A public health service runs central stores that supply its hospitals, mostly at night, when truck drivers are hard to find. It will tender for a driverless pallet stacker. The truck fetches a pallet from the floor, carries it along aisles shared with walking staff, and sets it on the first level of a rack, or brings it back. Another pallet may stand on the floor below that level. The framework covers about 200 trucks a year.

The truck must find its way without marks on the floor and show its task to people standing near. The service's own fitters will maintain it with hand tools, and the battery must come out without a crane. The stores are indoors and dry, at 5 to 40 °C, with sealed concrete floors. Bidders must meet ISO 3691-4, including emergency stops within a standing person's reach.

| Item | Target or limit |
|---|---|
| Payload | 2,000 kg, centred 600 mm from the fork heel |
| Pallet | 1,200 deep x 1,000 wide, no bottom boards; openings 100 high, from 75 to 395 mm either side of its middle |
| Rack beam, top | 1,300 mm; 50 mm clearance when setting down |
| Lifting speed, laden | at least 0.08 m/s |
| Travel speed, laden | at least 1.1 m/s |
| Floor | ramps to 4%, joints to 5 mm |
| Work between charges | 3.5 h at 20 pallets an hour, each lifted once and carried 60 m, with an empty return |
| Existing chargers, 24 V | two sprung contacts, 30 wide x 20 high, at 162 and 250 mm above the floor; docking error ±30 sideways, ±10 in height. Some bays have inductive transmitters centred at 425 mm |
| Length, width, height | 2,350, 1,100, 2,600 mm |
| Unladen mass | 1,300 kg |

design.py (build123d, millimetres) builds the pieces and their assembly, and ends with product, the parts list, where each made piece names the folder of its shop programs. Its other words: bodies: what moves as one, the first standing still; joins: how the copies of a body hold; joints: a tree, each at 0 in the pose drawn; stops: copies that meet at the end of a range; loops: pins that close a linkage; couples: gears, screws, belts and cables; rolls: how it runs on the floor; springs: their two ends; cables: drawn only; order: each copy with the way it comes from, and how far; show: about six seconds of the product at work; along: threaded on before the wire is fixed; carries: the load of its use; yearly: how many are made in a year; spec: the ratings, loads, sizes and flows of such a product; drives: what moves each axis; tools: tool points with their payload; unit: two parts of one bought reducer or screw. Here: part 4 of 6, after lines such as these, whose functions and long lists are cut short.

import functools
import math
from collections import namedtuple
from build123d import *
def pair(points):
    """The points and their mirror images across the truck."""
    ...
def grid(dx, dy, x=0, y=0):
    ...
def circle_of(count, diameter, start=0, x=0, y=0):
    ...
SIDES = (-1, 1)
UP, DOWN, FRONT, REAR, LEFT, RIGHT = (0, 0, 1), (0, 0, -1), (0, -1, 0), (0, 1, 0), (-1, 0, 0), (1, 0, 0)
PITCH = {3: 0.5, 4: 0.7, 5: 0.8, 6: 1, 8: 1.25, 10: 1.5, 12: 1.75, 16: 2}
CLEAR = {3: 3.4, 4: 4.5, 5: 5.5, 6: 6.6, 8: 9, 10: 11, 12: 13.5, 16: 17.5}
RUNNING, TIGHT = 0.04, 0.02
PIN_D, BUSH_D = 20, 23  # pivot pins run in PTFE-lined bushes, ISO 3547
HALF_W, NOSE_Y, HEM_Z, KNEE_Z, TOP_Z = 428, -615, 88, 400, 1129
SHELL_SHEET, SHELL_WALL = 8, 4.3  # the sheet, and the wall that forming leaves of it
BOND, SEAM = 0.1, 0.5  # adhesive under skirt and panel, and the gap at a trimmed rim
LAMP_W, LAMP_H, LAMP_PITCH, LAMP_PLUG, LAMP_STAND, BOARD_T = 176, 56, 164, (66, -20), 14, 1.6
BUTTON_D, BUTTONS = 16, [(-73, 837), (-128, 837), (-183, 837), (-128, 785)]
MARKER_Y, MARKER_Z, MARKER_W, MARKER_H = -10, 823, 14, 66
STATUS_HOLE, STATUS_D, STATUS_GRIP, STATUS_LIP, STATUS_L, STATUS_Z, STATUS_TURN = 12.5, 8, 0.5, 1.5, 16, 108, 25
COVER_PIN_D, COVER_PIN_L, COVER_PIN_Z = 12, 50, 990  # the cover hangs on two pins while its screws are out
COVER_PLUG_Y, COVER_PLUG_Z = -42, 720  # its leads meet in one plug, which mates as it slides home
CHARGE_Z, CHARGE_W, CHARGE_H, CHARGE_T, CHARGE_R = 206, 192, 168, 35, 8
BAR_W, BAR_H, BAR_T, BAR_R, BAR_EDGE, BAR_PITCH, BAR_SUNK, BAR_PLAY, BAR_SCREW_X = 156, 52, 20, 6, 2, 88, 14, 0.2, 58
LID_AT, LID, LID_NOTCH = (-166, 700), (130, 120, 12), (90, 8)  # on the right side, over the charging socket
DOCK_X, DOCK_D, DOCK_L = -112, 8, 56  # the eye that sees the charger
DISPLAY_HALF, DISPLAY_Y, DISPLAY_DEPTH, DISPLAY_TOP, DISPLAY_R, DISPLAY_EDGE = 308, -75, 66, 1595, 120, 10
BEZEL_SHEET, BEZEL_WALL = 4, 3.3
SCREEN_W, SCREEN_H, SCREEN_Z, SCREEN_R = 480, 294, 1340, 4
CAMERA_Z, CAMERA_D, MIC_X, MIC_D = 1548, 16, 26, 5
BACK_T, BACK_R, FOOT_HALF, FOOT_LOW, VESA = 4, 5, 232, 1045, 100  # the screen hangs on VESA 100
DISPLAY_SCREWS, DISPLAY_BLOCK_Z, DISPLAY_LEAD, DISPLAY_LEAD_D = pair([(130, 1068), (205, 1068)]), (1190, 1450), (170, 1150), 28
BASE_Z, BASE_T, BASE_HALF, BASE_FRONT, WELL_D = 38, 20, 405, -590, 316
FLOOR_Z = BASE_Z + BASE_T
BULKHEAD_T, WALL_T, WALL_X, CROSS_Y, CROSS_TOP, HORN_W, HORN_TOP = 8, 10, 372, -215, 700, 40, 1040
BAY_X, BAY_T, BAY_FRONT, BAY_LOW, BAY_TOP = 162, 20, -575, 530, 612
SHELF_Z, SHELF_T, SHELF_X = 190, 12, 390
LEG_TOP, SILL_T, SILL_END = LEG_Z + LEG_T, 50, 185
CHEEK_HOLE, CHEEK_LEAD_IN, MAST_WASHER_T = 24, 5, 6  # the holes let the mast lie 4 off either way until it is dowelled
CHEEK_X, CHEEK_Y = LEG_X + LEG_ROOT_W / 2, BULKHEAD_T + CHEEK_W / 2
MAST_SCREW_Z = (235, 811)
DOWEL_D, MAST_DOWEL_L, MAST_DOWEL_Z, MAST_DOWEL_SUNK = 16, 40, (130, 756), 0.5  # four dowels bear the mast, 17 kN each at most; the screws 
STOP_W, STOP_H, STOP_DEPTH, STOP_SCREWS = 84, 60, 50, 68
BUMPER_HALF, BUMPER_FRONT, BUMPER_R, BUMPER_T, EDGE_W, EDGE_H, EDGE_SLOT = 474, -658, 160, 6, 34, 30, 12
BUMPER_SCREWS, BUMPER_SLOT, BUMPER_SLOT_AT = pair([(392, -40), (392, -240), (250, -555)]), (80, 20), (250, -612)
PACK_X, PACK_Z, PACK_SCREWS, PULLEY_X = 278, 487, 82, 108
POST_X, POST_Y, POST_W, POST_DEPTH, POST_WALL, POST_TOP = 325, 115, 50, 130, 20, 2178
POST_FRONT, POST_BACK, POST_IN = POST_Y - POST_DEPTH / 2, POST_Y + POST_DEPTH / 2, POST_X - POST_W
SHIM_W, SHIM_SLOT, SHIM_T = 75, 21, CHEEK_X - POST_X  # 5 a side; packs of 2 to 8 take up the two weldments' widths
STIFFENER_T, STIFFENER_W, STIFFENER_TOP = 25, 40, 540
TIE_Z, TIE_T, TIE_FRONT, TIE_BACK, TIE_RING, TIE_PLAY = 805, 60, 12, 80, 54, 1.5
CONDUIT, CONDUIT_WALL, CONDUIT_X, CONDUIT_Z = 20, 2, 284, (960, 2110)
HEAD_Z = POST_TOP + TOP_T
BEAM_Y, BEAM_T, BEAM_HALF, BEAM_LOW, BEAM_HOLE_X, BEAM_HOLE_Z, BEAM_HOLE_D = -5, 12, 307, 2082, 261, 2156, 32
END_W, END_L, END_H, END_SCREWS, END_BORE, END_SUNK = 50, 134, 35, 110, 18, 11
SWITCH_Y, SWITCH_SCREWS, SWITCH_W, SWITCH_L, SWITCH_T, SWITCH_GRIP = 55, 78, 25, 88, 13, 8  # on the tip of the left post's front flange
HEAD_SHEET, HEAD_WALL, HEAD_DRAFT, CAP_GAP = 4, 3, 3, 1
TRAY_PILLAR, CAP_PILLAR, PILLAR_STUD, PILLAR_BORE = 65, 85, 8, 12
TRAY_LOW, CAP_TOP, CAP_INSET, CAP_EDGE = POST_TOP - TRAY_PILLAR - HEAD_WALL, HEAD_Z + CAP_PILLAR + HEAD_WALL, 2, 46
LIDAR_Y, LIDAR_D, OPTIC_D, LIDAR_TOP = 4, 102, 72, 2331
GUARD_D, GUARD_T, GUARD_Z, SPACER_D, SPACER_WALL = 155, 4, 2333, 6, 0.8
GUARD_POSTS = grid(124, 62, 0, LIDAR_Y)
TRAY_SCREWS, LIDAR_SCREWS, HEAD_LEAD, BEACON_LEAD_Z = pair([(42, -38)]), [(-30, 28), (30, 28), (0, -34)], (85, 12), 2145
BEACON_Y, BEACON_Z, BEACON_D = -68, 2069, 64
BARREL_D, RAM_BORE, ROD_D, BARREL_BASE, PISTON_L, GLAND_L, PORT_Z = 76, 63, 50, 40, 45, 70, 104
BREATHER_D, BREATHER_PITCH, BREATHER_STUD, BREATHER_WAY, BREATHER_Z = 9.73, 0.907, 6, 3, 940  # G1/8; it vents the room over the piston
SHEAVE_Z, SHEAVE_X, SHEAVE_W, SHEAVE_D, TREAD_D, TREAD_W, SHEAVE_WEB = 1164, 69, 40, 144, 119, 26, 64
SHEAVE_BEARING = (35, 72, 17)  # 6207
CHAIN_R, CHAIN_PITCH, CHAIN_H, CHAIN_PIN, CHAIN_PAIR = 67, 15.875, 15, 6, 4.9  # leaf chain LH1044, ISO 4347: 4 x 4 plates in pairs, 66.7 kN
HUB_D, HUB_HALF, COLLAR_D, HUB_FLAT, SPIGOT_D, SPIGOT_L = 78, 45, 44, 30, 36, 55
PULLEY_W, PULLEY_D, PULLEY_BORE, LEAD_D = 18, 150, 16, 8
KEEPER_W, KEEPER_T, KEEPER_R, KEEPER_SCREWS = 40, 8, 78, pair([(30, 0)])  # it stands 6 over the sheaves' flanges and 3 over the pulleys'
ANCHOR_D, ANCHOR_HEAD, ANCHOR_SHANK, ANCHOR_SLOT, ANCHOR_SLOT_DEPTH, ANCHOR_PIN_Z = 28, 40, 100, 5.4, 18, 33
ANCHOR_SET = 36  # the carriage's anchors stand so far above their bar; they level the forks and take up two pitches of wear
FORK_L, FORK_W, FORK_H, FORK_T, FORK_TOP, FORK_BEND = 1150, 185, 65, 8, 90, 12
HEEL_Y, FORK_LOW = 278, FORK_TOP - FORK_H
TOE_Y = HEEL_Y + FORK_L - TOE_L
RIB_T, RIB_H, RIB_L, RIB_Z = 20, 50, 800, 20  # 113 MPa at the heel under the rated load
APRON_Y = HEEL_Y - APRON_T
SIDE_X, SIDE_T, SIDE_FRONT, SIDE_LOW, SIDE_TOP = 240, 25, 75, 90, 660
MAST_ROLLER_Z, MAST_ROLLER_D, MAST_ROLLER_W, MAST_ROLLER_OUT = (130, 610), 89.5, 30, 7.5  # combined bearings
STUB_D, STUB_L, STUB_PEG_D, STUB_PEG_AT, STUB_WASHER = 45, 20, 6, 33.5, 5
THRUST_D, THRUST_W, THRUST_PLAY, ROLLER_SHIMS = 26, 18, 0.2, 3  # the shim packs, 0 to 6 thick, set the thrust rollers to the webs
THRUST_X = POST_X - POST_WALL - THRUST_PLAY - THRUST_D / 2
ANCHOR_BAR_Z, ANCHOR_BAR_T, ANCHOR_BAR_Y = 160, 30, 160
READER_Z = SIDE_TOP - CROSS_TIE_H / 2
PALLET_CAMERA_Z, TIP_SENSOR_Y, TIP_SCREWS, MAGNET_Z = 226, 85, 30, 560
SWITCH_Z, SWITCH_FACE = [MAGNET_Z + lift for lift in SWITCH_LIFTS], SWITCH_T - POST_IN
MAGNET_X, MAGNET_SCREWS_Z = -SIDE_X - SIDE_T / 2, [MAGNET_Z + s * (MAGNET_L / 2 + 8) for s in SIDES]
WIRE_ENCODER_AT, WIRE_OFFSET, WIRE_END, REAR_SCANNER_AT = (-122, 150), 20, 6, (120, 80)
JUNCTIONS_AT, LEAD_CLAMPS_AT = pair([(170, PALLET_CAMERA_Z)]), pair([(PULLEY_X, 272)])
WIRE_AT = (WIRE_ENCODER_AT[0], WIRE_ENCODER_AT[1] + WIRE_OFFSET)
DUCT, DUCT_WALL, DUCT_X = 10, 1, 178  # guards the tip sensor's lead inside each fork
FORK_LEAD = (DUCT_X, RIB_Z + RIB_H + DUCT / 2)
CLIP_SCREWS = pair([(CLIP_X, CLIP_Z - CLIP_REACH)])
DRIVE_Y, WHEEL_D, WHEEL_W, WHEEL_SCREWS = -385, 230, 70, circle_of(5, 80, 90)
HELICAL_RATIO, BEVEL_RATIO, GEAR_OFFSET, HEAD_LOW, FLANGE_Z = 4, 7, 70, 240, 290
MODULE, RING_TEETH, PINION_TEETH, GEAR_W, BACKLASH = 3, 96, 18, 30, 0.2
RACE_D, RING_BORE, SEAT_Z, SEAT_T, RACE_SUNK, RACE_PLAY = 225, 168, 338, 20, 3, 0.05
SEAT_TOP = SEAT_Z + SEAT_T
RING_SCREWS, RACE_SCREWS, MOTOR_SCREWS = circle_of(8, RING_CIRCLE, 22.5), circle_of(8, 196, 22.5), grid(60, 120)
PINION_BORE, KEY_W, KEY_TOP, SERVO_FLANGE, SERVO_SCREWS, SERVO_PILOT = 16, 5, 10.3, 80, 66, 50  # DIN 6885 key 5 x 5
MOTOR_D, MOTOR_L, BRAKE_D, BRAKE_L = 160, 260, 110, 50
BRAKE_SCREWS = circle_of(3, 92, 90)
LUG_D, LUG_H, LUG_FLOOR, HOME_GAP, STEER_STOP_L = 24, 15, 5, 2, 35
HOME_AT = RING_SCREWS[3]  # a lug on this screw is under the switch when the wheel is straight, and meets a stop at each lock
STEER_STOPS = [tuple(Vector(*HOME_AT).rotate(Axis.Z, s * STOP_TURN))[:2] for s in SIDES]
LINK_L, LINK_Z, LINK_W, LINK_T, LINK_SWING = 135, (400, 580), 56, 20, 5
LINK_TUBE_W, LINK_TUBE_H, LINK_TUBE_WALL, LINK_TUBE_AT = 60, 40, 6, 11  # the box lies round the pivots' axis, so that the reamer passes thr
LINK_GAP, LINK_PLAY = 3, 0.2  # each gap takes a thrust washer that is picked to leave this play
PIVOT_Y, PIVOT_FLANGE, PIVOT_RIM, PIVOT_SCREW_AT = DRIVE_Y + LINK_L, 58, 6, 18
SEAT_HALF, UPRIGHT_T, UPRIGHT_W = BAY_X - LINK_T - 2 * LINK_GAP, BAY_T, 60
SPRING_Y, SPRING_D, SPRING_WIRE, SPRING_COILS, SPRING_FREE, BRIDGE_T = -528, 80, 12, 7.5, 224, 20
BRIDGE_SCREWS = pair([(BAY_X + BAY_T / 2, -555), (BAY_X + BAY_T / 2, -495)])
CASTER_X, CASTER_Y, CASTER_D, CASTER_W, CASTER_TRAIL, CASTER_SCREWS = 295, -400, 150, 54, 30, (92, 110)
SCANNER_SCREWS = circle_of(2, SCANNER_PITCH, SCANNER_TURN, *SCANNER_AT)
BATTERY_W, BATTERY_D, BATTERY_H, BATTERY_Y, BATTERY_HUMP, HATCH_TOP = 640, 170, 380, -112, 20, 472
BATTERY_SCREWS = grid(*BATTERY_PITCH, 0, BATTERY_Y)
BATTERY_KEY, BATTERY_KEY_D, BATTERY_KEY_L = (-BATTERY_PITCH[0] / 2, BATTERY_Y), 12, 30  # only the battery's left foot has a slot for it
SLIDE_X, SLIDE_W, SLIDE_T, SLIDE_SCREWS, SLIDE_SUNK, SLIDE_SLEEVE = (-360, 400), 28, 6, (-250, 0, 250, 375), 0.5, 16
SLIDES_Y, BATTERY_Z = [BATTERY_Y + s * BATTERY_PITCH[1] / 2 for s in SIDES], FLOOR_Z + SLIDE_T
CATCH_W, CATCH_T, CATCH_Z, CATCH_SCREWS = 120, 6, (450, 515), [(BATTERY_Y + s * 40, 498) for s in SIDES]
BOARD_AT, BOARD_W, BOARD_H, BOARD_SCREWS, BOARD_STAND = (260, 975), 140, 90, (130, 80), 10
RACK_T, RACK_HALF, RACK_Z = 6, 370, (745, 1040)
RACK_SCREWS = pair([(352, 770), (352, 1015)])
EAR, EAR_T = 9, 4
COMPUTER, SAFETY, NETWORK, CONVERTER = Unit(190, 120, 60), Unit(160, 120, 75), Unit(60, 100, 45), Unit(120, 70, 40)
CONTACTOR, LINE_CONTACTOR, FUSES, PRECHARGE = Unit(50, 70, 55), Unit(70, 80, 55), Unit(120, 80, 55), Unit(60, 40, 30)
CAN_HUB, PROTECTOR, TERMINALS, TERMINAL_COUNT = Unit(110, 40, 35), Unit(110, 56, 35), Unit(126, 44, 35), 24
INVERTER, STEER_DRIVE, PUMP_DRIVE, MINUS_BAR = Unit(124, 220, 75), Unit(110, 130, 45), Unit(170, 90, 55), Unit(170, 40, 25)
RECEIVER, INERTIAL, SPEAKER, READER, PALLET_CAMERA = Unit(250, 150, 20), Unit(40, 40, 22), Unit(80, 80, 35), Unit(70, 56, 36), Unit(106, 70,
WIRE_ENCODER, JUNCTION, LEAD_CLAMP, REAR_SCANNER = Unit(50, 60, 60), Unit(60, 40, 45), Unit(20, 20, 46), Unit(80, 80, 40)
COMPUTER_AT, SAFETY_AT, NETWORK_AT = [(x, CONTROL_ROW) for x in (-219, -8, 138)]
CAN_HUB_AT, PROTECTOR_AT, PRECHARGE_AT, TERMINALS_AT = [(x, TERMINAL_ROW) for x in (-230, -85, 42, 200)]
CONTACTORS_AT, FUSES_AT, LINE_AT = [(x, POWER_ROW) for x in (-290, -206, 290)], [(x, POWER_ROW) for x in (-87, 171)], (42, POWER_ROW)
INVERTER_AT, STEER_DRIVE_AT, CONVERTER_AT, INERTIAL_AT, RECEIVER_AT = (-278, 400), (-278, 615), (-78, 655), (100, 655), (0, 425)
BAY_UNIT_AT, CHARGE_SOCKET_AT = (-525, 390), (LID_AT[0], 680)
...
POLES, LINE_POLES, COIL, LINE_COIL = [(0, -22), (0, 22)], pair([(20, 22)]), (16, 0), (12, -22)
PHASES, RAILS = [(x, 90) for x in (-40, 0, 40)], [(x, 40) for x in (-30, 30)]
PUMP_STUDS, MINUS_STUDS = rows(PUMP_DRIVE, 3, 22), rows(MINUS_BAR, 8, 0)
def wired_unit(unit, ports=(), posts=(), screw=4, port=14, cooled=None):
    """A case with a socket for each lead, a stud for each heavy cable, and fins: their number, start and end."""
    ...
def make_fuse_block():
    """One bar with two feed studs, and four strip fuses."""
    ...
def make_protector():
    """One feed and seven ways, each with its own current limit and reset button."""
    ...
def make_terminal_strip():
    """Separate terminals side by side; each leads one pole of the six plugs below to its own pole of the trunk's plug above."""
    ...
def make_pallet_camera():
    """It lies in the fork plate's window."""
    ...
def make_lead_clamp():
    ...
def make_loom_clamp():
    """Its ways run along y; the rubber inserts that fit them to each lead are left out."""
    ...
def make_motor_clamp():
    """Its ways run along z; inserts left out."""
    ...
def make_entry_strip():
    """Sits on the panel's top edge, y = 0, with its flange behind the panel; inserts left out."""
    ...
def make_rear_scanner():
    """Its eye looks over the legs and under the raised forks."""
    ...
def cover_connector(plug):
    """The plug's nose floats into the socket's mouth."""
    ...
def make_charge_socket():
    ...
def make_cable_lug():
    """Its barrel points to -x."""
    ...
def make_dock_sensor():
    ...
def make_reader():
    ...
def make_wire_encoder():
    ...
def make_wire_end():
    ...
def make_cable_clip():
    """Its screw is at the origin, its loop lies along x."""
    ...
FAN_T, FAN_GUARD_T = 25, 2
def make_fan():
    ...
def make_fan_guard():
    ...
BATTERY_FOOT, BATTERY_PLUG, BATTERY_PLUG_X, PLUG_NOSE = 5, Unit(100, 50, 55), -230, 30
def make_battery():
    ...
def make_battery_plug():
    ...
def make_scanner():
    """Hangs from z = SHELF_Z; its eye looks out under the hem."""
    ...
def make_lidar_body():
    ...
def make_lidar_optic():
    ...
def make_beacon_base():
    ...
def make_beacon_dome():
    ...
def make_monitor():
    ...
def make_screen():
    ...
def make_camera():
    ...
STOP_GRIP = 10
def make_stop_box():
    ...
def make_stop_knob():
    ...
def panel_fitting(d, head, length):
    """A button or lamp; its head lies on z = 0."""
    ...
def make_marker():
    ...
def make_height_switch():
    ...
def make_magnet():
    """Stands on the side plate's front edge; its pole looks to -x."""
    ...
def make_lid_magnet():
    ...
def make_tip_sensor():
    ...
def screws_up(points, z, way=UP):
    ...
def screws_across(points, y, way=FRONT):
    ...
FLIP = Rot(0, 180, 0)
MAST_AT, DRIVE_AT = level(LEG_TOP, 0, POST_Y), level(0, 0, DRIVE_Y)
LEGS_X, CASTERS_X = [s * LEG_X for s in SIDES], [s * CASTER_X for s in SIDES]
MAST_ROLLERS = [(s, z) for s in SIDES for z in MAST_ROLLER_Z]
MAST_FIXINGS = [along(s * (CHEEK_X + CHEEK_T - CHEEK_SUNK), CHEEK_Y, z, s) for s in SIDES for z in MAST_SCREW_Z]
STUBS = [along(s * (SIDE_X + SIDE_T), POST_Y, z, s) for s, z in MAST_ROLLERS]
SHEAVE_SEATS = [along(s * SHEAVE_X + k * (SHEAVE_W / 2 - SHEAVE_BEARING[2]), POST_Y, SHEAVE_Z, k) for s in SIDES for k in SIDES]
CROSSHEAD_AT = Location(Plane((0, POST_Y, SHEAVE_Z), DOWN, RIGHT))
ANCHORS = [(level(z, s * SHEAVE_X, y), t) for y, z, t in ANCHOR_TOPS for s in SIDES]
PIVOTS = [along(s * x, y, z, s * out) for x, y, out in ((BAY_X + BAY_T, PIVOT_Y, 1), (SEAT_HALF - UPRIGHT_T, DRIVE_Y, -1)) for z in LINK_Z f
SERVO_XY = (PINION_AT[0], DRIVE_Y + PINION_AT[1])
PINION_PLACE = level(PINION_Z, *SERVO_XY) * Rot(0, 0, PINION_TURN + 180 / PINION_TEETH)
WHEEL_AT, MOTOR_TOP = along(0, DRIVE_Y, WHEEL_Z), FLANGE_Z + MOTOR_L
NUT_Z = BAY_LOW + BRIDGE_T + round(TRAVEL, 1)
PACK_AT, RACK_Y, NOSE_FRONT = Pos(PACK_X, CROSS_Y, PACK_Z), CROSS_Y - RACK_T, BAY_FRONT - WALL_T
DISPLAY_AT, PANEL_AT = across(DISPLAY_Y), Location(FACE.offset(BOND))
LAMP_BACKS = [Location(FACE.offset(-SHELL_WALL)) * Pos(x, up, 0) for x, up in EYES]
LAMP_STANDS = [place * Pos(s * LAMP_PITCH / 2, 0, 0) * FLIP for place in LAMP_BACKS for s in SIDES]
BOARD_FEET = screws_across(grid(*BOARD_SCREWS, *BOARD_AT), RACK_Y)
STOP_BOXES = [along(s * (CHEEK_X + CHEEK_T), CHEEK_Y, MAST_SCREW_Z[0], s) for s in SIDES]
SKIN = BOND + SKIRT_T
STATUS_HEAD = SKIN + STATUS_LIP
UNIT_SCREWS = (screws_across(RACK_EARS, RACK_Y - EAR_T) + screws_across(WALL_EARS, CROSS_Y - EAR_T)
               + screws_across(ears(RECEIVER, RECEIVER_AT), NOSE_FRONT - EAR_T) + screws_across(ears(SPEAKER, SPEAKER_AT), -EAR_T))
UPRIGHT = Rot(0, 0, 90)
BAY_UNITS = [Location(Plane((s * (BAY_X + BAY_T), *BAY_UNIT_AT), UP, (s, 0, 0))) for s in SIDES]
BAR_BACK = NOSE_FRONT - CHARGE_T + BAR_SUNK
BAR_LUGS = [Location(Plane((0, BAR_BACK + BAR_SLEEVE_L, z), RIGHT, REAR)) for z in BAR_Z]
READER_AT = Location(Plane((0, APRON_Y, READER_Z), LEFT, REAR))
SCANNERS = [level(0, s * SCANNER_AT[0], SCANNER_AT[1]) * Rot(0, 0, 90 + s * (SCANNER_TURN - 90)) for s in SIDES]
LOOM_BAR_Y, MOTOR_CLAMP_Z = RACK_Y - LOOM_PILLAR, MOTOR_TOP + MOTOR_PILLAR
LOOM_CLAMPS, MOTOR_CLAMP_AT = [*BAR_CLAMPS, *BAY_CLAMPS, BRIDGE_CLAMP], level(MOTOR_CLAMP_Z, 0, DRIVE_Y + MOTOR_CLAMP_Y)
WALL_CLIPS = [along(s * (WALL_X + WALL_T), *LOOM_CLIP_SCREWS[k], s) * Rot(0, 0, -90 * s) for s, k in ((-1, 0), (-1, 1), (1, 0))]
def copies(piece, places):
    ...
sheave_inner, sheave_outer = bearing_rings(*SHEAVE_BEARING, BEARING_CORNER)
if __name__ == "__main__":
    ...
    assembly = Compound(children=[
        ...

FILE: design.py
        *copies(make_caster_fork(), [level(0, x, CASTER_Y) for x in CASTERS_X]),  # Caster fork
        *copies(make_caster_wheel(), [along(x, CASTER_Y + CASTER_TRAIL, CASTER_D / 2) for x in CASTERS_X]),  # Caster wheel
        *copies(cap_screw(10, 20), screws_up(pair(grid(*CASTER_SCREWS, CASTER_X, CASTER_Y)), SHELF_Z - CASTER_PLATE_T, DOWN)),  # Caster screw

        DRIVE_AT * make_gear_case(),  # Gear case-1
        WHEEL_AT * make_wheel_shaft(),  # Wheel shaft-1
        level(0, GEAR_OFFSET, DRIVE_Y) * make_bevel_shaft(),  # Bevel shaft-1
        DRIVE_AT * make_input_pinion(),  # Input pinion-1
        WHEEL_AT * make_wheel_hub(),  # Wheel hub-1
        WHEEL_AT * wheel_ring(RIM_D, WHEEL_D, WHEEL_W, 8),  # Drive tyre-1
        *copies(cap_screw(10, 25), [WHEEL_AT * place for place in screws_up(WHEEL_SCREWS, WEB_X[0], DOWN)]),  # Wheel screw
        level(FLANGE_Z, 0, DRIVE_Y) * make_motor_stator(),  # Traction stator-1
        level(FLANGE_Z, 0, DRIVE_Y) * make_motor_rotor(),  # Traction rotor-1
        *copies(cap_screw(8, 65), screws_up(shifted(MOTOR_SCREWS, 0, DRIVE_Y), HEAD_LOW, DOWN)),  # Motor screw
        level(MOTOR_TOP, 0, DRIVE_Y) * make_brake(),  # Brake-1
        *copies(cap_screw(6, 60), screws_up(shifted(BRAKE_SCREWS, 0, DRIVE_Y), MOTOR_TOP + BRAKE_L)),  # Brake screw
        level(MOTOR_TOP + BRAKE_L, 0, DRIVE_Y) * make_encoder(),  # Traction encoder-1
        *copies(cap_screw(3, 8), screws_up(shifted(ENCODER_SCREWS, 0, DRIVE_Y), MOTOR_TOP + BRAKE_L + 2)),  # Encoder screw
        *copies(pillar(6, 10, MOTOR_PILLAR, MOTOR_PILLAR_STUD, MOTOR_PILLAR_STUD), screws_up(shifted(MOTOR_CLAMP_EARS, 0, DRIVE_Y), MOTOR_TOP)),  # Motor pillar
        MOTOR_CLAMP_AT * make_motor_clamp(),  # Motor clamp-1
        *copies(cap_screw(6, 12), screws_up(shifted(MOTOR_CLAMP_EARS, 0, DRIVE_Y), MOTOR_CLAMP_Z + EAR_T)),  # Motor clamp screw
        level(FLANGE_Z, 0, DRIVE_Y) * make_ring_gear(),  # Ring gear-1
        level(FLANGE_Z, 0, DRIVE_Y) * make_ring_race(),  # Ring race-1
        *copies(cap_screw(10, 35), screws_up(shifted([at for at in RING_SCREWS if at != HOME_AT], 0, DRIVE_Y), RING_HEADS)),  # Ring screw
        DRIVE_AT * level(FLANGE_Z + GEAR_W, *HOME_AT) * make_steering_lug(),  # Steering lug-1
        DRIVE_AT * level(FLANGE_Z + GEAR_W + LUG_FLOOR, *HOME_AT) * cap_screw(10, 50),  # Home screw-1
        level(SEAT_Z, 0, DRIVE_Y) * make_seat(),  # Seat-1
        *copies(make_upright(), both(SEAT_HALF - UPRIGHT_T, UPRIGHT_T, DRIVE_Y)),  # Upright
        *copies(dowel(DOWEL_D, STEER_STOP_L), screws_up(shifted(STEER_STOPS, 0, DRIVE_Y), SEAT_TOP - STEER_STOP_L)),  # Steering stop
        *copies(cap_screw(10, 40), screws_up(shifted(RACE_SCREWS, 0, DRIVE_Y), SEAT_TOP)),  # Race screw
        level(SEAT_TOP, *SERVO_XY) * make_servo(),  # Steering servo-1
        PINION_PLACE * make_servo_shaft(),  # Servo shaft-1
        *copies(cap_screw(6, 25), screws_up(grid(SERVO_SCREWS, SERVO_SCREWS, *SERVO_XY), SEAT_TOP + SERVO_FLANGE_T)),  # Servo screw
        PINION_PLACE * make_pinion(),  # Pinion-1
        PINION_PLACE * make_key(),  # Pinion key-1
        PINION_PLACE * ring(CLEAR[5], 26, 3, -3),  # Pinion washer-1
        facing((*SERVO_XY, PINION_Z - 3), DOWN) * cap_screw(5, 16),  # Pinion screw-1
        level(SEAT_TOP, HOME_AT[0], DRIVE_Y + HOME_AT[1]) * make_home_switch(),  # Home switch-1
        level(SEAT_TOP, HOME_AT[0], DRIVE_Y + HOME_AT[1]) * nut(12, True),  # Home nut-1
        *copies(make_link(), [place for z in LINK_Z for place in both(LINK_X, LINK_T, PIVOT_Y, z)]),  # Link
        *copies(make_link_tube(), [along(0, PIVOT_Y - LINK_TUBE_AT, z) for z in LINK_Z]),  # Link tube
        *copies(make_pivot_pin(), PIVOTS),  # Pivot pin
        *copies(bush(LINK_T, -PIVOT_L), PIVOTS),  # Link bush
        *copies(ring(PIN_D + 0.2, 36, LINK_GAP - LINK_PLAY, LINK_PLAY - LINK_GAP - BAY_T), PIVOTS),  # Link washer
        *copies(cap_screw(8, 20), [place * Pos(0, PIVOT_SCREW_AT, PIVOT_RIM) for place in PIVOTS]),  # Pivot screw
        level(SEAT_TOP, 0, SPRING_Y) * make_spring_guide(),  # Spring guide-1
        level(SEAT_TOP, 0, SPRING_Y) * make_spring(),  # Spring-1
        level(BAY_LOW) * make_bridge(),  # Bridge-1
        *copies(cap_screw(10, 35), screws_up(BRIDGE_SCREWS, BAY_LOW + BRIDGE_T)),  # Bridge screw
        level(NUT_Z, 0, SPRING_Y) * nut(16),  # Guide nut-1
        level(NUT_Z + NUT[16][1], 0, SPRING_Y) * nut(16, True),  # Guide lock nut-1

        level(LEG_TOP, -POST_X, POST_Y) * make_left_post(),  # Left post-1
        level(LEG_TOP, POST_X, POST_Y) * make_right_post(),  # Right post-1
        *copies(make_stiffener(), [level(LEG_TOP, s * (POST_X - POST_W / 2), POST_BACK + STIFFENER_T / 2) for s in SIDES]),  # Stiffener
        level(TIE_Z) * make_mast_tie(),  # Mast tie-1
        level(CONDUIT_Z[0], CONDUIT_X, POST_FRONT - CONDUIT / 2) * make_conduit(),  # Conduit-1
        *copies(edge_bush(CONDUIT, CONDUIT_WALL), [facing((CONDUIT_X, POST_FRONT - CONDUIT / 2, z), way) for z, way in zip(CONDUIT_Z, (DOWN, UP))]),  # Conduit bush
        *copies(make_mast_shim(), [place for z in MAST_SCREW_Z for place in both(POST_X, SHIM_T, CHEEK_Y, z)]),  # Mast shim
        *copies(ring(17, 40, MAST_WASHER_T), MAST_FIXINGS),  # Mast washer
        *copies(cap_screw(16, 35), [place * Pos(0, 0, MAST_WASHER_T) for place in MAST_FIXINGS]),  # Mast screw
        *copies(make_mast_dowel(), [along(s * (POST_X - POST_WALL + MAST_DOWEL_SUNK), CHEEK_Y, z, s) for s in SIDES for z in MAST_DOWEL_Z]),  # Mast dowel
        level(POST_TOP) * make_top_plate(),  # Top plate-1
        across(BEAM_Y) * make_beam(),  # Beam-1
        *copies(make_gusset(), both(BEAM_HALF - BEAM_T, BEAM_T)),  # Gusset
        *copies(make_lift_stop(), [level(POST_TOP - LIFT_STOP_L, s * (POST_IN + 15), POST_Y) for s in SIDES]),  # Lift stop
        *copies(make_end_block(), [level(HEAD_Z, x, y) for x, y in END_AT]),  # End block
        *copies(cap_screw(10, 70), screws_up(TOP_SCREWS, HEAD_Z + END_H - END_SUNK)),  # Top screw
        *copies(make_height_switch(), [along(-POST_IN, SWITCH_Y, z) for z in SWITCH_Z]),  # Height switch
        *copies(cap_screw(4, 16), [along(SWITCH_GRIP - POST_IN, SWITCH_Y, z + s * SWITCH_SCREWS / 2) for z in SWITCH_Z for s in SIDES]),  # Switch screw
        level(LEG_TOP, *WIRE_ENCODER_AT) * make_wire_encoder(),  # Height encoder-1
        level(LEG_TOP, *REAR_SCANNER_AT) * UPRIGHT * make_rear_scanner(),  # Rear scanner-1
        *copies(cap_screw(5, 12), screws_up(SILL_EARS, LEG_TOP + EAR_T)),  # Sill unit screw

        MAST_AT * make_barrel(),  # Ram barrel-1
        MAST_AT * make_rod(),  # Ram rod-1
        facing((0, POST_Y, LEG_TOP - SILL_T), DOWN) * sunk_screw(12, 70),  # Ram screw-1
        along(BARREL_D / 2, POST_Y, PORT_Z) * elbow(),  # Burst valve-1
        across(POST_Y - BARREL_D / 2, 0, BREATHER_Z) * make_breather(),  # Ram breather-1
        CROSSHEAD_AT * make_crosshead(),  # Crosshead-1
        facing((0, POST_Y + (SPIGOT_D - RUNNING) / 2 + 20, SHEAVE_Z), REAR) * set_screw(8, 20),  # Crosshead set screw-1
        *copies(make_sheave(), [along(s * SHEAVE_X, POST_Y, SHEAVE_Z) for s in SIDES]),  # Sheave
        *copies(sheave_inner, SHEAVE_SEATS),  # Sheave inner ring
        *copies(sheave_outer, SHEAVE_SEATS),  # Sheave outer ring
        *copies(ring(SHEAVE_BEARING[0] + 0.2, 45, 2 * SEAT_FLOOR, -SEAT_FLOOR), [along(s * SHEAVE_X, POST_Y, SHEAVE_Z) for s in SIDES]),  # Sheave spacer
        *copies(circlip(35), [along(s * JOURNAL_END, POST_Y, SHEAVE_Z, s) for s in SIDES]),  # Sheave circlip
        *copies(make_cable_pulley(), [along(s * PULLEY_X, POST_Y, SHEAVE_Z) for s in SIDES]),  # Cable pulley
        *copies(e_clip(PULLEY_BORE, 23), [along(s * PULLEY_END, POST_Y, SHEAVE_Z, s) for s in SIDES]),  # Pulley circlip
        level(SHEAVE_Z + KEEPER_R, 0, POST_Y) * make_chain_keeper(),  # Chain keeper-1
        *copies(ring(8.4, 16, KEEPER_R - HUB_FLAT), screws_up(shifted(KEEPER_SCREWS, 0, POST_Y), SHEAVE_Z + HUB_FLAT)),  # Keeper spacer
        *copies(cap_screw(8, 70), screws_up(shifted(KEEPER_SCREWS, 0, POST_Y), SHEAVE_Z + KEEPER_R + KEEPER_T)),  # Keeper screw
        *copies(make_tensioner(), [level(TIE_Z + TIE_T, x, y) * Rot(0, 0, 180 * (x < 0)) for x, y in TENSIONERS_AT]),  # Lead tensioner
        *copies(make_chain_anchor(), [place for place, t in ANCHORS]),  # Chain anchor
        *copies(nut(16), [place * Pos(0, 0, -t - NUT[16][1]) for place, t in ANCHORS]),  # Anchor nut
        *copies(nut(16, True), [place * Pos(0, 0, -t - NUT[16][1] - NUT[16][2]) for place, t in ANCHORS]),  # Anchor lock nut
        *copies(make_chain_end(), [place * Pos(0, 0, ANCHOR_PIN_Z) for place, t in ANCHORS]),  # Chain end
        *copies(make_chain_pin(), [place * along(-ANCHOR_D / 2, 0, ANCHOR_PIN_Z) for place, t in ANCHORS]),  # Chain pin
        *copies(e_clip(CHAIN_PIN, 9), [place * along(ANCHOR_D / 2, 0, ANCHOR_PIN_Z) for place, t in ANCHORS]),  # Chain pin clip
        *copies(nut(16, True), [place * Pos(0, 0, -ANCHOR_SET) for place, t in ANCHORS[2:]]),  # Setting nut

        across(HEEL_Y) * make_apron(),  # Fork plate-1
        *copies(make_side_plate(), both(SIDE_X, SIDE_T)),  # Side plate
        level(ANCHOR_BAR_Z) * make_anchor_bar(),  # Anchor bar-1
        across(APRON_Y, 0, READER_Z) * make_cross_tie(),  # Carriage tie-1
        *copies(make_mast_roller_hub(), STUBS),  # Mast roller hub
        *copies(make_mast_roller(), [place * Pos(0, 0, MAST_ROLLER_OUT) for place in STUBS]),  # Mast roller
        *copies(ring(THRUST_AXLE + 0.1, THRUST_D, THRUST_W, -THRUST_W / 2), [across(POST_Y, s * THRUST_X, z) for s, z in MAST_ROLLERS]),  # Thrust roller
        *copies(ring(STUB_D + 0.1, 56, ROLLER_SHIMS), STUBS),  # Mast roller shims
        *copies(ring(13, 56, STUB_WASHER, -SIDE_T - STUB_WASHER), STUBS),  # Mast roller washer
        *copies(cap_screw(12, 30), [place * Pos(0, 0, -SIDE_T - STUB_WASHER) * FLIP for place in STUBS]),  # Mast roller screw
        *copies(make_fork(), [level(FORK_LOW, x, HEEL_Y) for x in LEGS_X]),  # Fork
        *copies(make_fork_rib(), [level(RIB_Z + RIB_H / 2, x + s * (FORK_W / 2 - FORK_T - RIB_T / 2), HEEL_Y) for x in LEGS_X for s in SIDES]),  # Fork rib
        *copies(make_fork_duct(), [across(TOE_Y, x, z) for x, z in pair([FORK_LEAD])]),  # Fork duct
        *copies(edge_bush(DUCT, DUCT_WALL), [across(TOE_Y, x, z) * FLIP for x, z in pair([FORK_LEAD])]),  # Duct bush
        *copies(make_fork_toe(), [level(FORK_LOW, x, TOE_Y) for x in LEGS_X]),  # Fork toe
        *copies(make_tip_sensor(), [level(FORK_TOP - FORK_T, x, TOE_Y + TIP_SENSOR_Y) for x in LEGS_X]),  # Tip sensor

        *copies(sunk_screw(4, 16), [level(FORK_TOP, x, TOE_Y + h.at[1]) for x in LEGS_X for h in TOE_HOLES]),  # Tip screw
        across(APRON_Y, 0, PALLET_CAMERA_Z) * make_pallet_camera(),  # Pallet camera-1
        across(APRON_Y, *JUNCTIONS_AT[0]) * wired_unit(JUNCTION, screw=6),  # Carriage switch-1
        across(APRON_Y, *JUNCTIONS_AT[1]) * wired_unit(JUNCTION, screw=6),  # Sensor junction-1
        *copies(make_lead_clamp(), [across(APRON_Y, *at) for at in LEAD_CLAMPS_AT]),  # Lead clamp
        *copies(make_cable_clip(), [across(APRON_Y, x, z) for x, z in CLIP_SCREWS]),  # Cable clip
        level(ANCHOR_BAR_Z, *WIRE_AT) * make_wire_end(),  # Wire end-1
        *copies(cap_screw(6, 12), screws_across(APRON_SCREWS, APRON_Y - EAR_T)),  # Carriage unit screw
        READER_AT * make_reader(),  # Code reader-1
        *copies(cap_screw(4, 10), [READER_AT * place for place in screws_up(ears(READER, (0, 0)), EAR_T)]),  # Reader screw
        across(SIDE_FRONT, MAGNET_X, MAGNET_Z) * make_magnet(),  # Switch magnet-1
        *copies(cap_screw(4, 12), screws_across([(MAGNET_X, z) for z in MAGNET_SCREWS_Z], SIDE_FRONT - EAR_T)),  # Magnet screw

        PACK_AT * make_valve_block(),  # Valve block-1
        PACK_AT * across(PACK_FRONT, SLACK_X) * make_slack_switch(),  # Slack switch-1
        PACK_AT * Location(Plane((0, 0, 0), DOWN, REAR)) * elbow(PUMP_NECK),  # Pump elbow-1
        PACK_AT * make_pump_motor(),  # Pump motor-1
        *copies(cap_screw(6, 20), [PACK_AT * place for place in screws_up(PUMP_SCREWS, BLOCK_HALF + 8)]),  # Pump screw
        PACK_AT * make_tank(),  # Oil tank-1
        PACK_AT * level(TANK_TOP + FILLER_H, *FILLER_AT) * make_filler_cap(),  # Filler cap-1
        level(SHELF_Z + SHELF_T, *TANK_PAD_AT) * make_tank_pad(),  # Tank pad-1
        *copies(cap_screw(6, 16), [PACK_AT * facing(*screw) for screw in TANK_SCREWS]),  # Tank screw
        *copies(cap_screw(10, 25), screws_across(circle_of(2, PACK_SCREWS, 0, PACK_X, PACK_Z), CROSS_Y + WALL_T, REAR)),  # Pack screw
        *copies(make_slide_strip(), [level(FLOOR_Z, 0, y) for y in SLIDES_Y]),  # Slide strip
        *copies(sunk_screw(5, 16), screws_up([(x, y) for y in SLIDES_Y for x in SLIDE_SCREWS], BATTERY_Z - SLIDE_SUNK)),  # Slide screw
        *copies(ring(10.5, SLIDE_SLEEVE, SLIDE_T), screws_up(BATTERY_SCREWS, FLOOR_Z)),  # Slide sleeve
        level(BASE_Z + 4, *BATTERY_KEY) * dowel(BATTERY_KEY_D, BATTERY_KEY_L),  # Battery key-1
        level(BATTERY_Z, 0, BATTERY_Y) * make_battery(),  # Battery-1
        level(BATTERY_Z + BATTERY_H, BATTERY_PLUG_X, BATTERY_Y) * make_battery_plug(),  # Battery plug-1
        *copies(hex_bolt(10, 25), screws_up(BATTERY_SCREWS, BATTERY_Z + BATTERY_FOOT)),  # Battery screw
        along(WALL_X + WALL_T) * make_battery_catch(),  # Battery catch-1
        *copies(cap_screw(8, 16), [along(WALL_X + WALL_T + CATCH_T, y, z) for y, z in CATCH_SCREWS]),  # Catch screw
        across(CROSS_Y, *INVERTER_AT) * wired_unit(INVERTER, INVERTER_PORTS, PHASES + RAILS, 6),  # Traction inverter-1
        *copies(cap_screw(6, 12), screws_across(ears(INVERTER, INVERTER_AT), CROSS_Y - EAR_T)),  # Inverter screw
        across(CROSS_Y, *STEER_DRIVE_AT) * wired_unit(STEER_DRIVE, STEER_PORTS, cooled=(8, -65, 20)),  # Steering drive-1
        across(CROSS_Y, *CONVERTER_AT) * wired_unit(CONVERTER, CONVERTER_PORTS, cooled=(9, -10, 35)),  # Converter-1
        across(CROSS_Y, *INERTIAL_AT) * wired_unit(INERTIAL, [(0, 0)]),  # Inertial unit-1
        BAY_UNITS[0] * wired_unit(MINUS_BAR, posts=MINUS_STUDS, screw=6),  # Minus bar-1
        BAY_UNITS[1] * wired_unit(PUMP_DRIVE, PUMP_PORTS, PUMP_STUDS, 6),  # Pump controller-1
        *copies(cap_screw(6, 16), [place * screw for place in BAY_UNITS for screw in screws_up(ears(PUMP_DRIVE, (0, 0)), EAR_T)]),  # Bay unit screw
        across(CROSS_Y) * make_rack(),  # Electrical panel-1
        *copies(cap_screw(8, 16), screws_across(RACK_SCREWS, RACK_Y)),  # Panel screw
        *copies(make_entry_strip(), [across(CROSS_Y, x, RACK_Z[1]) for x in ENTRY_STRIPS_X]),  # Entry strip
        *copies(cap_screw(4, 8), screws_across(ENTRY_SCREWS, CROSS_Y + EAR_T, REAR)),  # Entry screw
        *copies(pillar(8, 13, LOOM_PILLAR, LOOM_STUD, LOOM_BORE), screws_across(LOOM_FEET, RACK_Y)),  # Loom pillar
        across(LOOM_BAR_Y, 0, LOOM_BAR_Z) * make_loom_bar(),  # Loom bar-1
        *copies(cap_screw(8, 30), screws_across(LOOM_FEET, LOOM_BAR_Y - LOOM_BAR)),  # Loom bar screw
        *copies(make_loom_clamp(), LOOM_CLAMPS),  # Loom clamp
        *copies(cap_screw(4, 12), [place * screw for place in LOOM_CLAMPS for screw in screws_up(ears(CLAMP, (0, 0)), EAR_T)]),  # Clamp screw
        *copies(make_cable_clip(), WALL_CLIPS),  # Loom clip
        *copies(cap_screw(6, 12), [place * Pos(0, 0, EAR_T) for place in WALL_CLIPS]),  # Clip screw
        across(RACK_Y, *COMPUTER_AT) * wired_unit(COMPUTER, COMPUTER_PORTS, cooled=(14, -20, 60)),  # Vehicle computer-1
        across(RACK_Y, *SAFETY_AT) * wired_unit(SAFETY, SAFETY_PORTS),  # Safety controller-1
        across(RACK_Y, *NETWORK_AT) * wired_unit(NETWORK, NETWORK_PORTS),  # Network switch-1
        across(RACK_Y, *CAN_HUB_AT) * wired_unit(CAN_HUB, HUB_PORTS),  # CAN hub-1
        across(RACK_Y, *PROTECTOR_AT) * make_protector(),  # Control fuses-1
        across(RACK_Y, *TERMINALS_AT) * make_terminal_strip(),  # Terminal block-1
        across(RACK_Y, *PRECHARGE_AT) * wired_unit(PRECHARGE, PRECHARGE_PORTS, port=10),  # Precharge relay-1
        across(RACK_Y, *LINE_AT) * wired_unit(LINE_CONTACTOR, [LINE_COIL], LINE_POLES),  # Line contactor-1
        *copies(wired_unit(CONTACTOR, [COIL], POLES, port=10), [across(RACK_Y, *at) for at in CONTACTORS_AT]),  # Contactor
        across(RACK_Y, *FUSES_AT[0]) * make_fuse_block(),  # Battery fuses-1
        across(RACK_Y, *FUSES_AT[1]) * make_fuse_block(),  # Drive fuses-1
        across(NOSE_FRONT, *RECEIVER_AT) * wired_unit(RECEIVER),  # Inductive receiver-1
        across(0, *SPEAKER_AT) * wired_unit(SPEAKER),  # Voice alarm-1
        along(WALL_X + WALL_T, *CHARGE_SOCKET_AT) * make_charge_socket(),  # Charge socket-1
        *copies(cap_screw(4, 10), [along(WALL_X + WALL_T + EAR_T, y, z) for y, z in CHARGE_SOCKET_EARS]),  # Socket screw
        across(0, COVER_PLUG_X, COVER_PLUG_Z) * UPRIGHT * cover_connector(False),  # Cover socket-1
        *copies(cap_screw(4, 10), UNIT_SCREWS),  # Unit screw
        *copies(pillar(3, 5.5, BOARD_STAND, 5, 7), BOARD_FEET),  # Board spacer
        across(RACK_Y - BOARD_STAND, *BOARD_AT) * make_interface_board(),  # Interface board-1
        *copies(cap_screw(3, 6), [place * Pos(0, 0, BOARD_STAND + BOARD_T) for place in BOARD_FEET]),  # Board screw
        across(0, *FAN_AT) * make_fan(),  # Fan-1
        across(-FAN_T, *FAN_AT) * make_fan_guard(),  # Finger guard-1
        *copies(cap_screw(4, 35), screws_across(grid(FAN_SCREWS, FAN_SCREWS, *FAN_AT), -FAN_T - FAN_GUARD_T)),  # Fan screw
        *copies(make_scanner(), SCANNERS),  # Safety scanner
        *copies(cap_screw(5, 20), screws_up(pair(SCANNER_SCREWS), SHELF_Z + SHELF_T)),  # Scanner screw
        *copies(make_stop_box(), STOP_BOXES),  # Stop box
        *copies(make_stop_knob(), [place * facing((0, STOP_H / 2, STOP_DEPTH / 2), REAR) for place in STOP_BOXES]),  # Stop knob
        *copies(cap_screw(5, 20), [place * screw for place in STOP_BOXES for screw in screws_up(circle_of(2, STOP_SCREWS), STOP_GRIP)]),  # Stop screw
        across(NOSE_FRONT, 0, CHARGE_Z) * make_charge_block(),  # Charge block-1
        *copies(make_charge_bar(), [across(BAR_BACK, 0, z) for z in BAR_Z]),  # Charge bar
        *copies(sunk_screw(6, 35), screws_across(grid(2 * BAR_SCREW_X, BAR_PITCH, 0, CHARGE_Z), BAR_BACK - BAR_T)),  # Bar face screw
        *copies(ring(8.4, BAR_SLEEVE, BAR_SLEEVE_L, -BAR_SLEEVE_L), BAR_LUGS),  # Bar sleeve
        *copies(make_cable_lug(), BAR_LUGS),  # Bar lug
        *copies(ring(8.4, 16, 1.6), [place * Pos(0, 0, CABLE_LUG_T) for place in BAR_LUGS]),  # Bar washer
        *copies(cap_screw(8, 50), [place * Pos(0, 0, CABLE_LUG_T + 1.6) for place in BAR_LUGS]),  # Bar screw
        across(NOSE_Y - SKIN, DOCK_X, CHARGE_Z) * make_dock_sensor(),  # Dock sensor-1
        across(NOSE_FRONT, DOCK_X, CHARGE_Z) * nut(8, True),  # Dock nut-1
        *copies(ring(6.4, 12, 1.6), screws_across(CHARGE_SCREWS, NOSE_FRONT - CHARGE_T + CHARGE_SUNK)),  # Charge washer
        *copies(cap_screw(6, 35), screws_across(CHARGE_SCREWS, NOSE_FRONT - CHARGE_T + CHARGE_SUNK - 1.6)),  # Charge screw
        level(BASE_Z - BUMPER_T) * make_bumper_plate(),  # Bumper plate-1
        level(BASE_Z - BUMPER_T / 2) * make_bumper_edge(),  # Bumper edge-1
        *copies(button_screw(8, 20), screws_up(BUMPER_SCREWS, BASE_Z - BUMPER_T, DOWN)),  # Bumper screw

        make_shell(),  # Shell-1
        make_skirt(),  # Skirt-1
        Location(flank(1, 0, *LID_AT)) * make_socket_lid(),  # Socket lid-1
        *copies(make_lid_magnet(), map(Location, LID_MAGNETS)),  # Lid magnet
        PANEL_AT * make_nose_panel(),  # Nose panel-1
        PANEL_AT * make_light_guide(),  # Light guide-1
        *copies(make_lamp_window(), [PANEL_AT * Pos(x, up, 0) for x, up in EYES]),  # Lamp window
        *copies(make_lamp_stand(), LAMP_STANDS),  # Lamp stand
        *copies(make_lamp_board(), [place * Pos(0, 0, -LAMP_STAND - BOARD_T) for place in LAMP_BACKS]),  # Lamp board
        *copies(cap_screw(3, 6), [place * Pos(0, 0, LAMP_STAND + BOARD_T) for place in LAMP_STANDS]),  # Lamp screw
        *copies(make_cover_block(), [block_place(x, y, z) for points, y in ((COVER_SCREWS, 0), (BEZEL_SCREWS, DISPLAY_Y), (COVER_PLUG_EARS, COVER_PLUG_Y)) for x, z in points]),  # Cover block
        *copies(make_pin_block(), [block_place(x, 0, z) for x, z in COVER_PINS]),  # Pin block
        *copies(dowel(COVER_PIN_D, COVER_PIN_L), screws_across(COVER_PINS, BULKHEAD_T)),  # Cover pin
        across(COVER_PLUG_Y, COVER_PLUG_X, COVER_PLUG_Z) * FLIP * UPRIGHT * cover_connector(True),  # Cover plug-1
        *copies(cap_screw(6, 12), screws_across(COVER_PLUG_EARS, -EAR_T) + screws_across(COVER_PLUG_EARS, COVER_PLUG_Y + EAR_T, REAR)),  # Connector screw
        *copies(button_screw(6, 20), screws_across(COVER_SCREWS, BULKHEAD_T, REAR)),  # Cover screw
        Location(flank(-1, SKIN, *BUTTONS[0])) * panel_fitting(BUTTON_D, 22, 28),  # Power button-1
        *copies(panel_fitting(BUTTON_D, 22, 28), [Location(flank(-1, SKIN, y, z)) for y, z in BUTTONS[1:]]),  # Button
        *copies(nut(16, True), [Location(flank(-1, -SHELL_WALL - NUT[16][2], y, z)) for y, z in BUTTONS]),  # Button nut
        *copies(panel_fitting(STATUS_D, 20, STATUS_L), [Location(status_place(s, STATUS_HEAD)) for s in SIDES]),  # Status lamp
        *copies(grommet_for(STATUS_HOLE, STATUS_D - STATUS_GRIP, SHELL_WALL + SKIN, STATUS_LIP), [Location(status_place(s, -SHELL_WALL)) for s in SIDES]),  # Status grommet
        *copies(make_marker(), [Location(flank(s, SKIN, MARKER_Y, MARKER_Z)) for s in SIDES]),  # Marker lamp

        DISPLAY_AT * make_display_back(),  # Display back-1
        *copies(button_screw(8, 12), screws_across(DISPLAY_SCREWS, BULKHEAD_T + BACK_T, REAR)),  # Display screw
        across(DISPLAY_Y + BACK_T, *DISPLAY_LEAD) * grommet_for(DISPLAY_LEAD_D, DISPLAY_LEAD_D - 6, BACK_T),  # Display grommet-1
        DISPLAY_AT * make_bezel(),  # Bezel-1
        *copies(button_screw(6, 16), screws_across(BEZEL_SCREWS, DISPLAY_Y + BACK_T, REAR)),  # Bezel screw
        across(DISPLAY_Y, 0, SCREEN_Z) * make_monitor(),  # Monitor-1
        across(DISPLAY_Y, 0, SCREEN_Z) * make_screen(),  # Screen-1
        *copies(button_screw(4, 12), screws_across(grid(VESA, VESA, 0, SCREEN_Z), DISPLAY_Y + BACK_T, REAR)),  # Monitor screw
        across(DISPLAY_Y - DISPLAY_DEPTH + BEZEL_WALL + BOND, 0, CAMERA_Z) * make_camera(),  # Front camera-1

        make_lidar_body(),  # Lidar-1
        level(0, 0, LIDAR_Y) * make_lidar_optic(),  # Lidar optic-1
        make_head_tray(),  # Head tray-1
        make_head_cap(),  # Head cap-1
        *copies(cap_screw(5, 40), screws_up(LIDAR_SCREWS, POST_TOP, DOWN)),  # Lidar screw
        *copies(pillar(4, 7, TRAY_PILLAR, PILLAR_STUD, PILLAR_BORE), screws_up(TRAY_SCREWS, POST_TOP, DOWN)),  # Tray pillar
        *copies(button_screw(4, 12), screws_up(TRAY_SCREWS, TRAY_LOW, DOWN)),  # Tray screw
        *copies(pillar(4, 7, CAP_PILLAR, PILLAR_STUD, PILLAR_BORE), screws_up(GUARD_POSTS, HEAD_Z)),  # Cap pillar
        *copies(make_guard_spacer(), screws_up(GUARD_POSTS, CAP_TOP)),  # Guard spacer
        level(GUARD_Z) * make_guard(),  # Lidar guard-1
        *copies(cap_screw(4, 50), screws_up(GUARD_POSTS, GUARD_Z + GUARD_T)),  # Guard screw
        level(0, 0, BEACON_Y) * make_beacon_base(),  # Beacon base-1
        level(0, 0, BEACON_Y) * make_beacon_dome(),  # Beacon dome-1
        level(TRAY_LOW + HEAD_WALL, 0, BEACON_Y) * nut(12, True),  # Beacon nut-1
    ])


# ---- The product
STEEL, GREY, BLACK, WHITE, YELLOW = "structural steel S355", "#68696d paint", "#232325 paint", "#f6f6f6 plastic", "#e3c84a plastic"


def made(name, material=STEEL, finish=GREY, **more):
    return {name: {"folder": name.lower().replace(" ", "_"), "material": material, "finish": finish, **more}}


def bought(name, what, finish=None, grams=None, threads=None, **more):
    given = {"finish": finish, "grams": grams, "threads": threads}
    return {name: {"bought": what, **{k: v for k, v in given.items() if v}, **more}}


def thread(d, start, end, male=False, pitch=None):
    return {"male": male, "d": d, "pitch": pitch or PITCH[d], "from": list(start), "to": list(end)}


def tapped(d, points, z0, z1):
    return [thread(d, (x, y, z0), (x, y, z1)) for x, y in points]


def each(name, count, first=1):
    return [f"{name}-{k}" for k in range(first, first + count)]


def one(*names):
    return [f"{name}-1" for name in names]


GEARBOX = "helical-bevel wheel gearbox 28:1, oil bath, tapered rollers and lip seal, 500 Nm, motor seat 110 H7"
TRACTION = "AC traction motor 24 V 2.2 kW, 3000 rpm, 7 Nm, flange with a 110 j6 spigot"
SLEWING = "sealed four-point slewing bearing with centring diameters, external teeth module 3 x 96"
SERVO = "servo motor 24 V 400 W with absolute encoder, a second safety encoder and planetary gearbox 35:1"
CYLINDER = "single-acting hydraulic cylinder 63/50 x 755, 200 bar, U-ring and wiper"
PACK = "hydraulic power pack: gear pump 9.4 L/min, relief 170 bar, check valve, holding valve 24 V 20 W, proportional lowering valve 24 V 18 W"
CASTER, LOAD_ROLLER, DRIVE_WHEEL = "swivel caster 150 x 54, polyurethane, 500 kg", "polyurethane load roller 85 x 66", "polyurethane drive wheel 230 x 70"
MAST_BEARING, SHEAVE_BALLS = "sealed combined mast bearing 89.5 x 30 with thrust roller, on a 45 stub", "deep-groove ball bearing 6207-2RS"
LIDAR, BEACON, MONITOR = "360 degree navigation lidar 24 V 8 W, IP67", "red LED beacon 24 V 3 W", "22 inch touch monitor 24 V 30 W, HDMI, USB hub, VESA 100"
STOP = "emergency stop button in its box, two NC contacts, twist to reset"
DARK = "#2c2d30 plastic"

PIECES = {}
for name in ("Bulkhead", "Cross wall", "Nose plate", "Side wall", "Bay wall", "Caster shelf", "Leg", "Sill", "Cheek", "Left post", "Right post", "Stiffener", "Mast tie",
             "Conduit", "Top plate", "Beam", "Gusset", "Lift stop", "End block", "Fork plate", "Side plate", "Anchor bar", "Carriage tie", "Fork", "Fork rib", "Fork duct", "Bogie stop", "Display back"):
    PIECES |= made(name)
for name in ("Base", "Bumper plate", "Seat", "Upright", "Link", "Link tube", "Bridge", "Battery catch", "Chain keeper"):
    PIECES |= made(name, finish=BLACK)
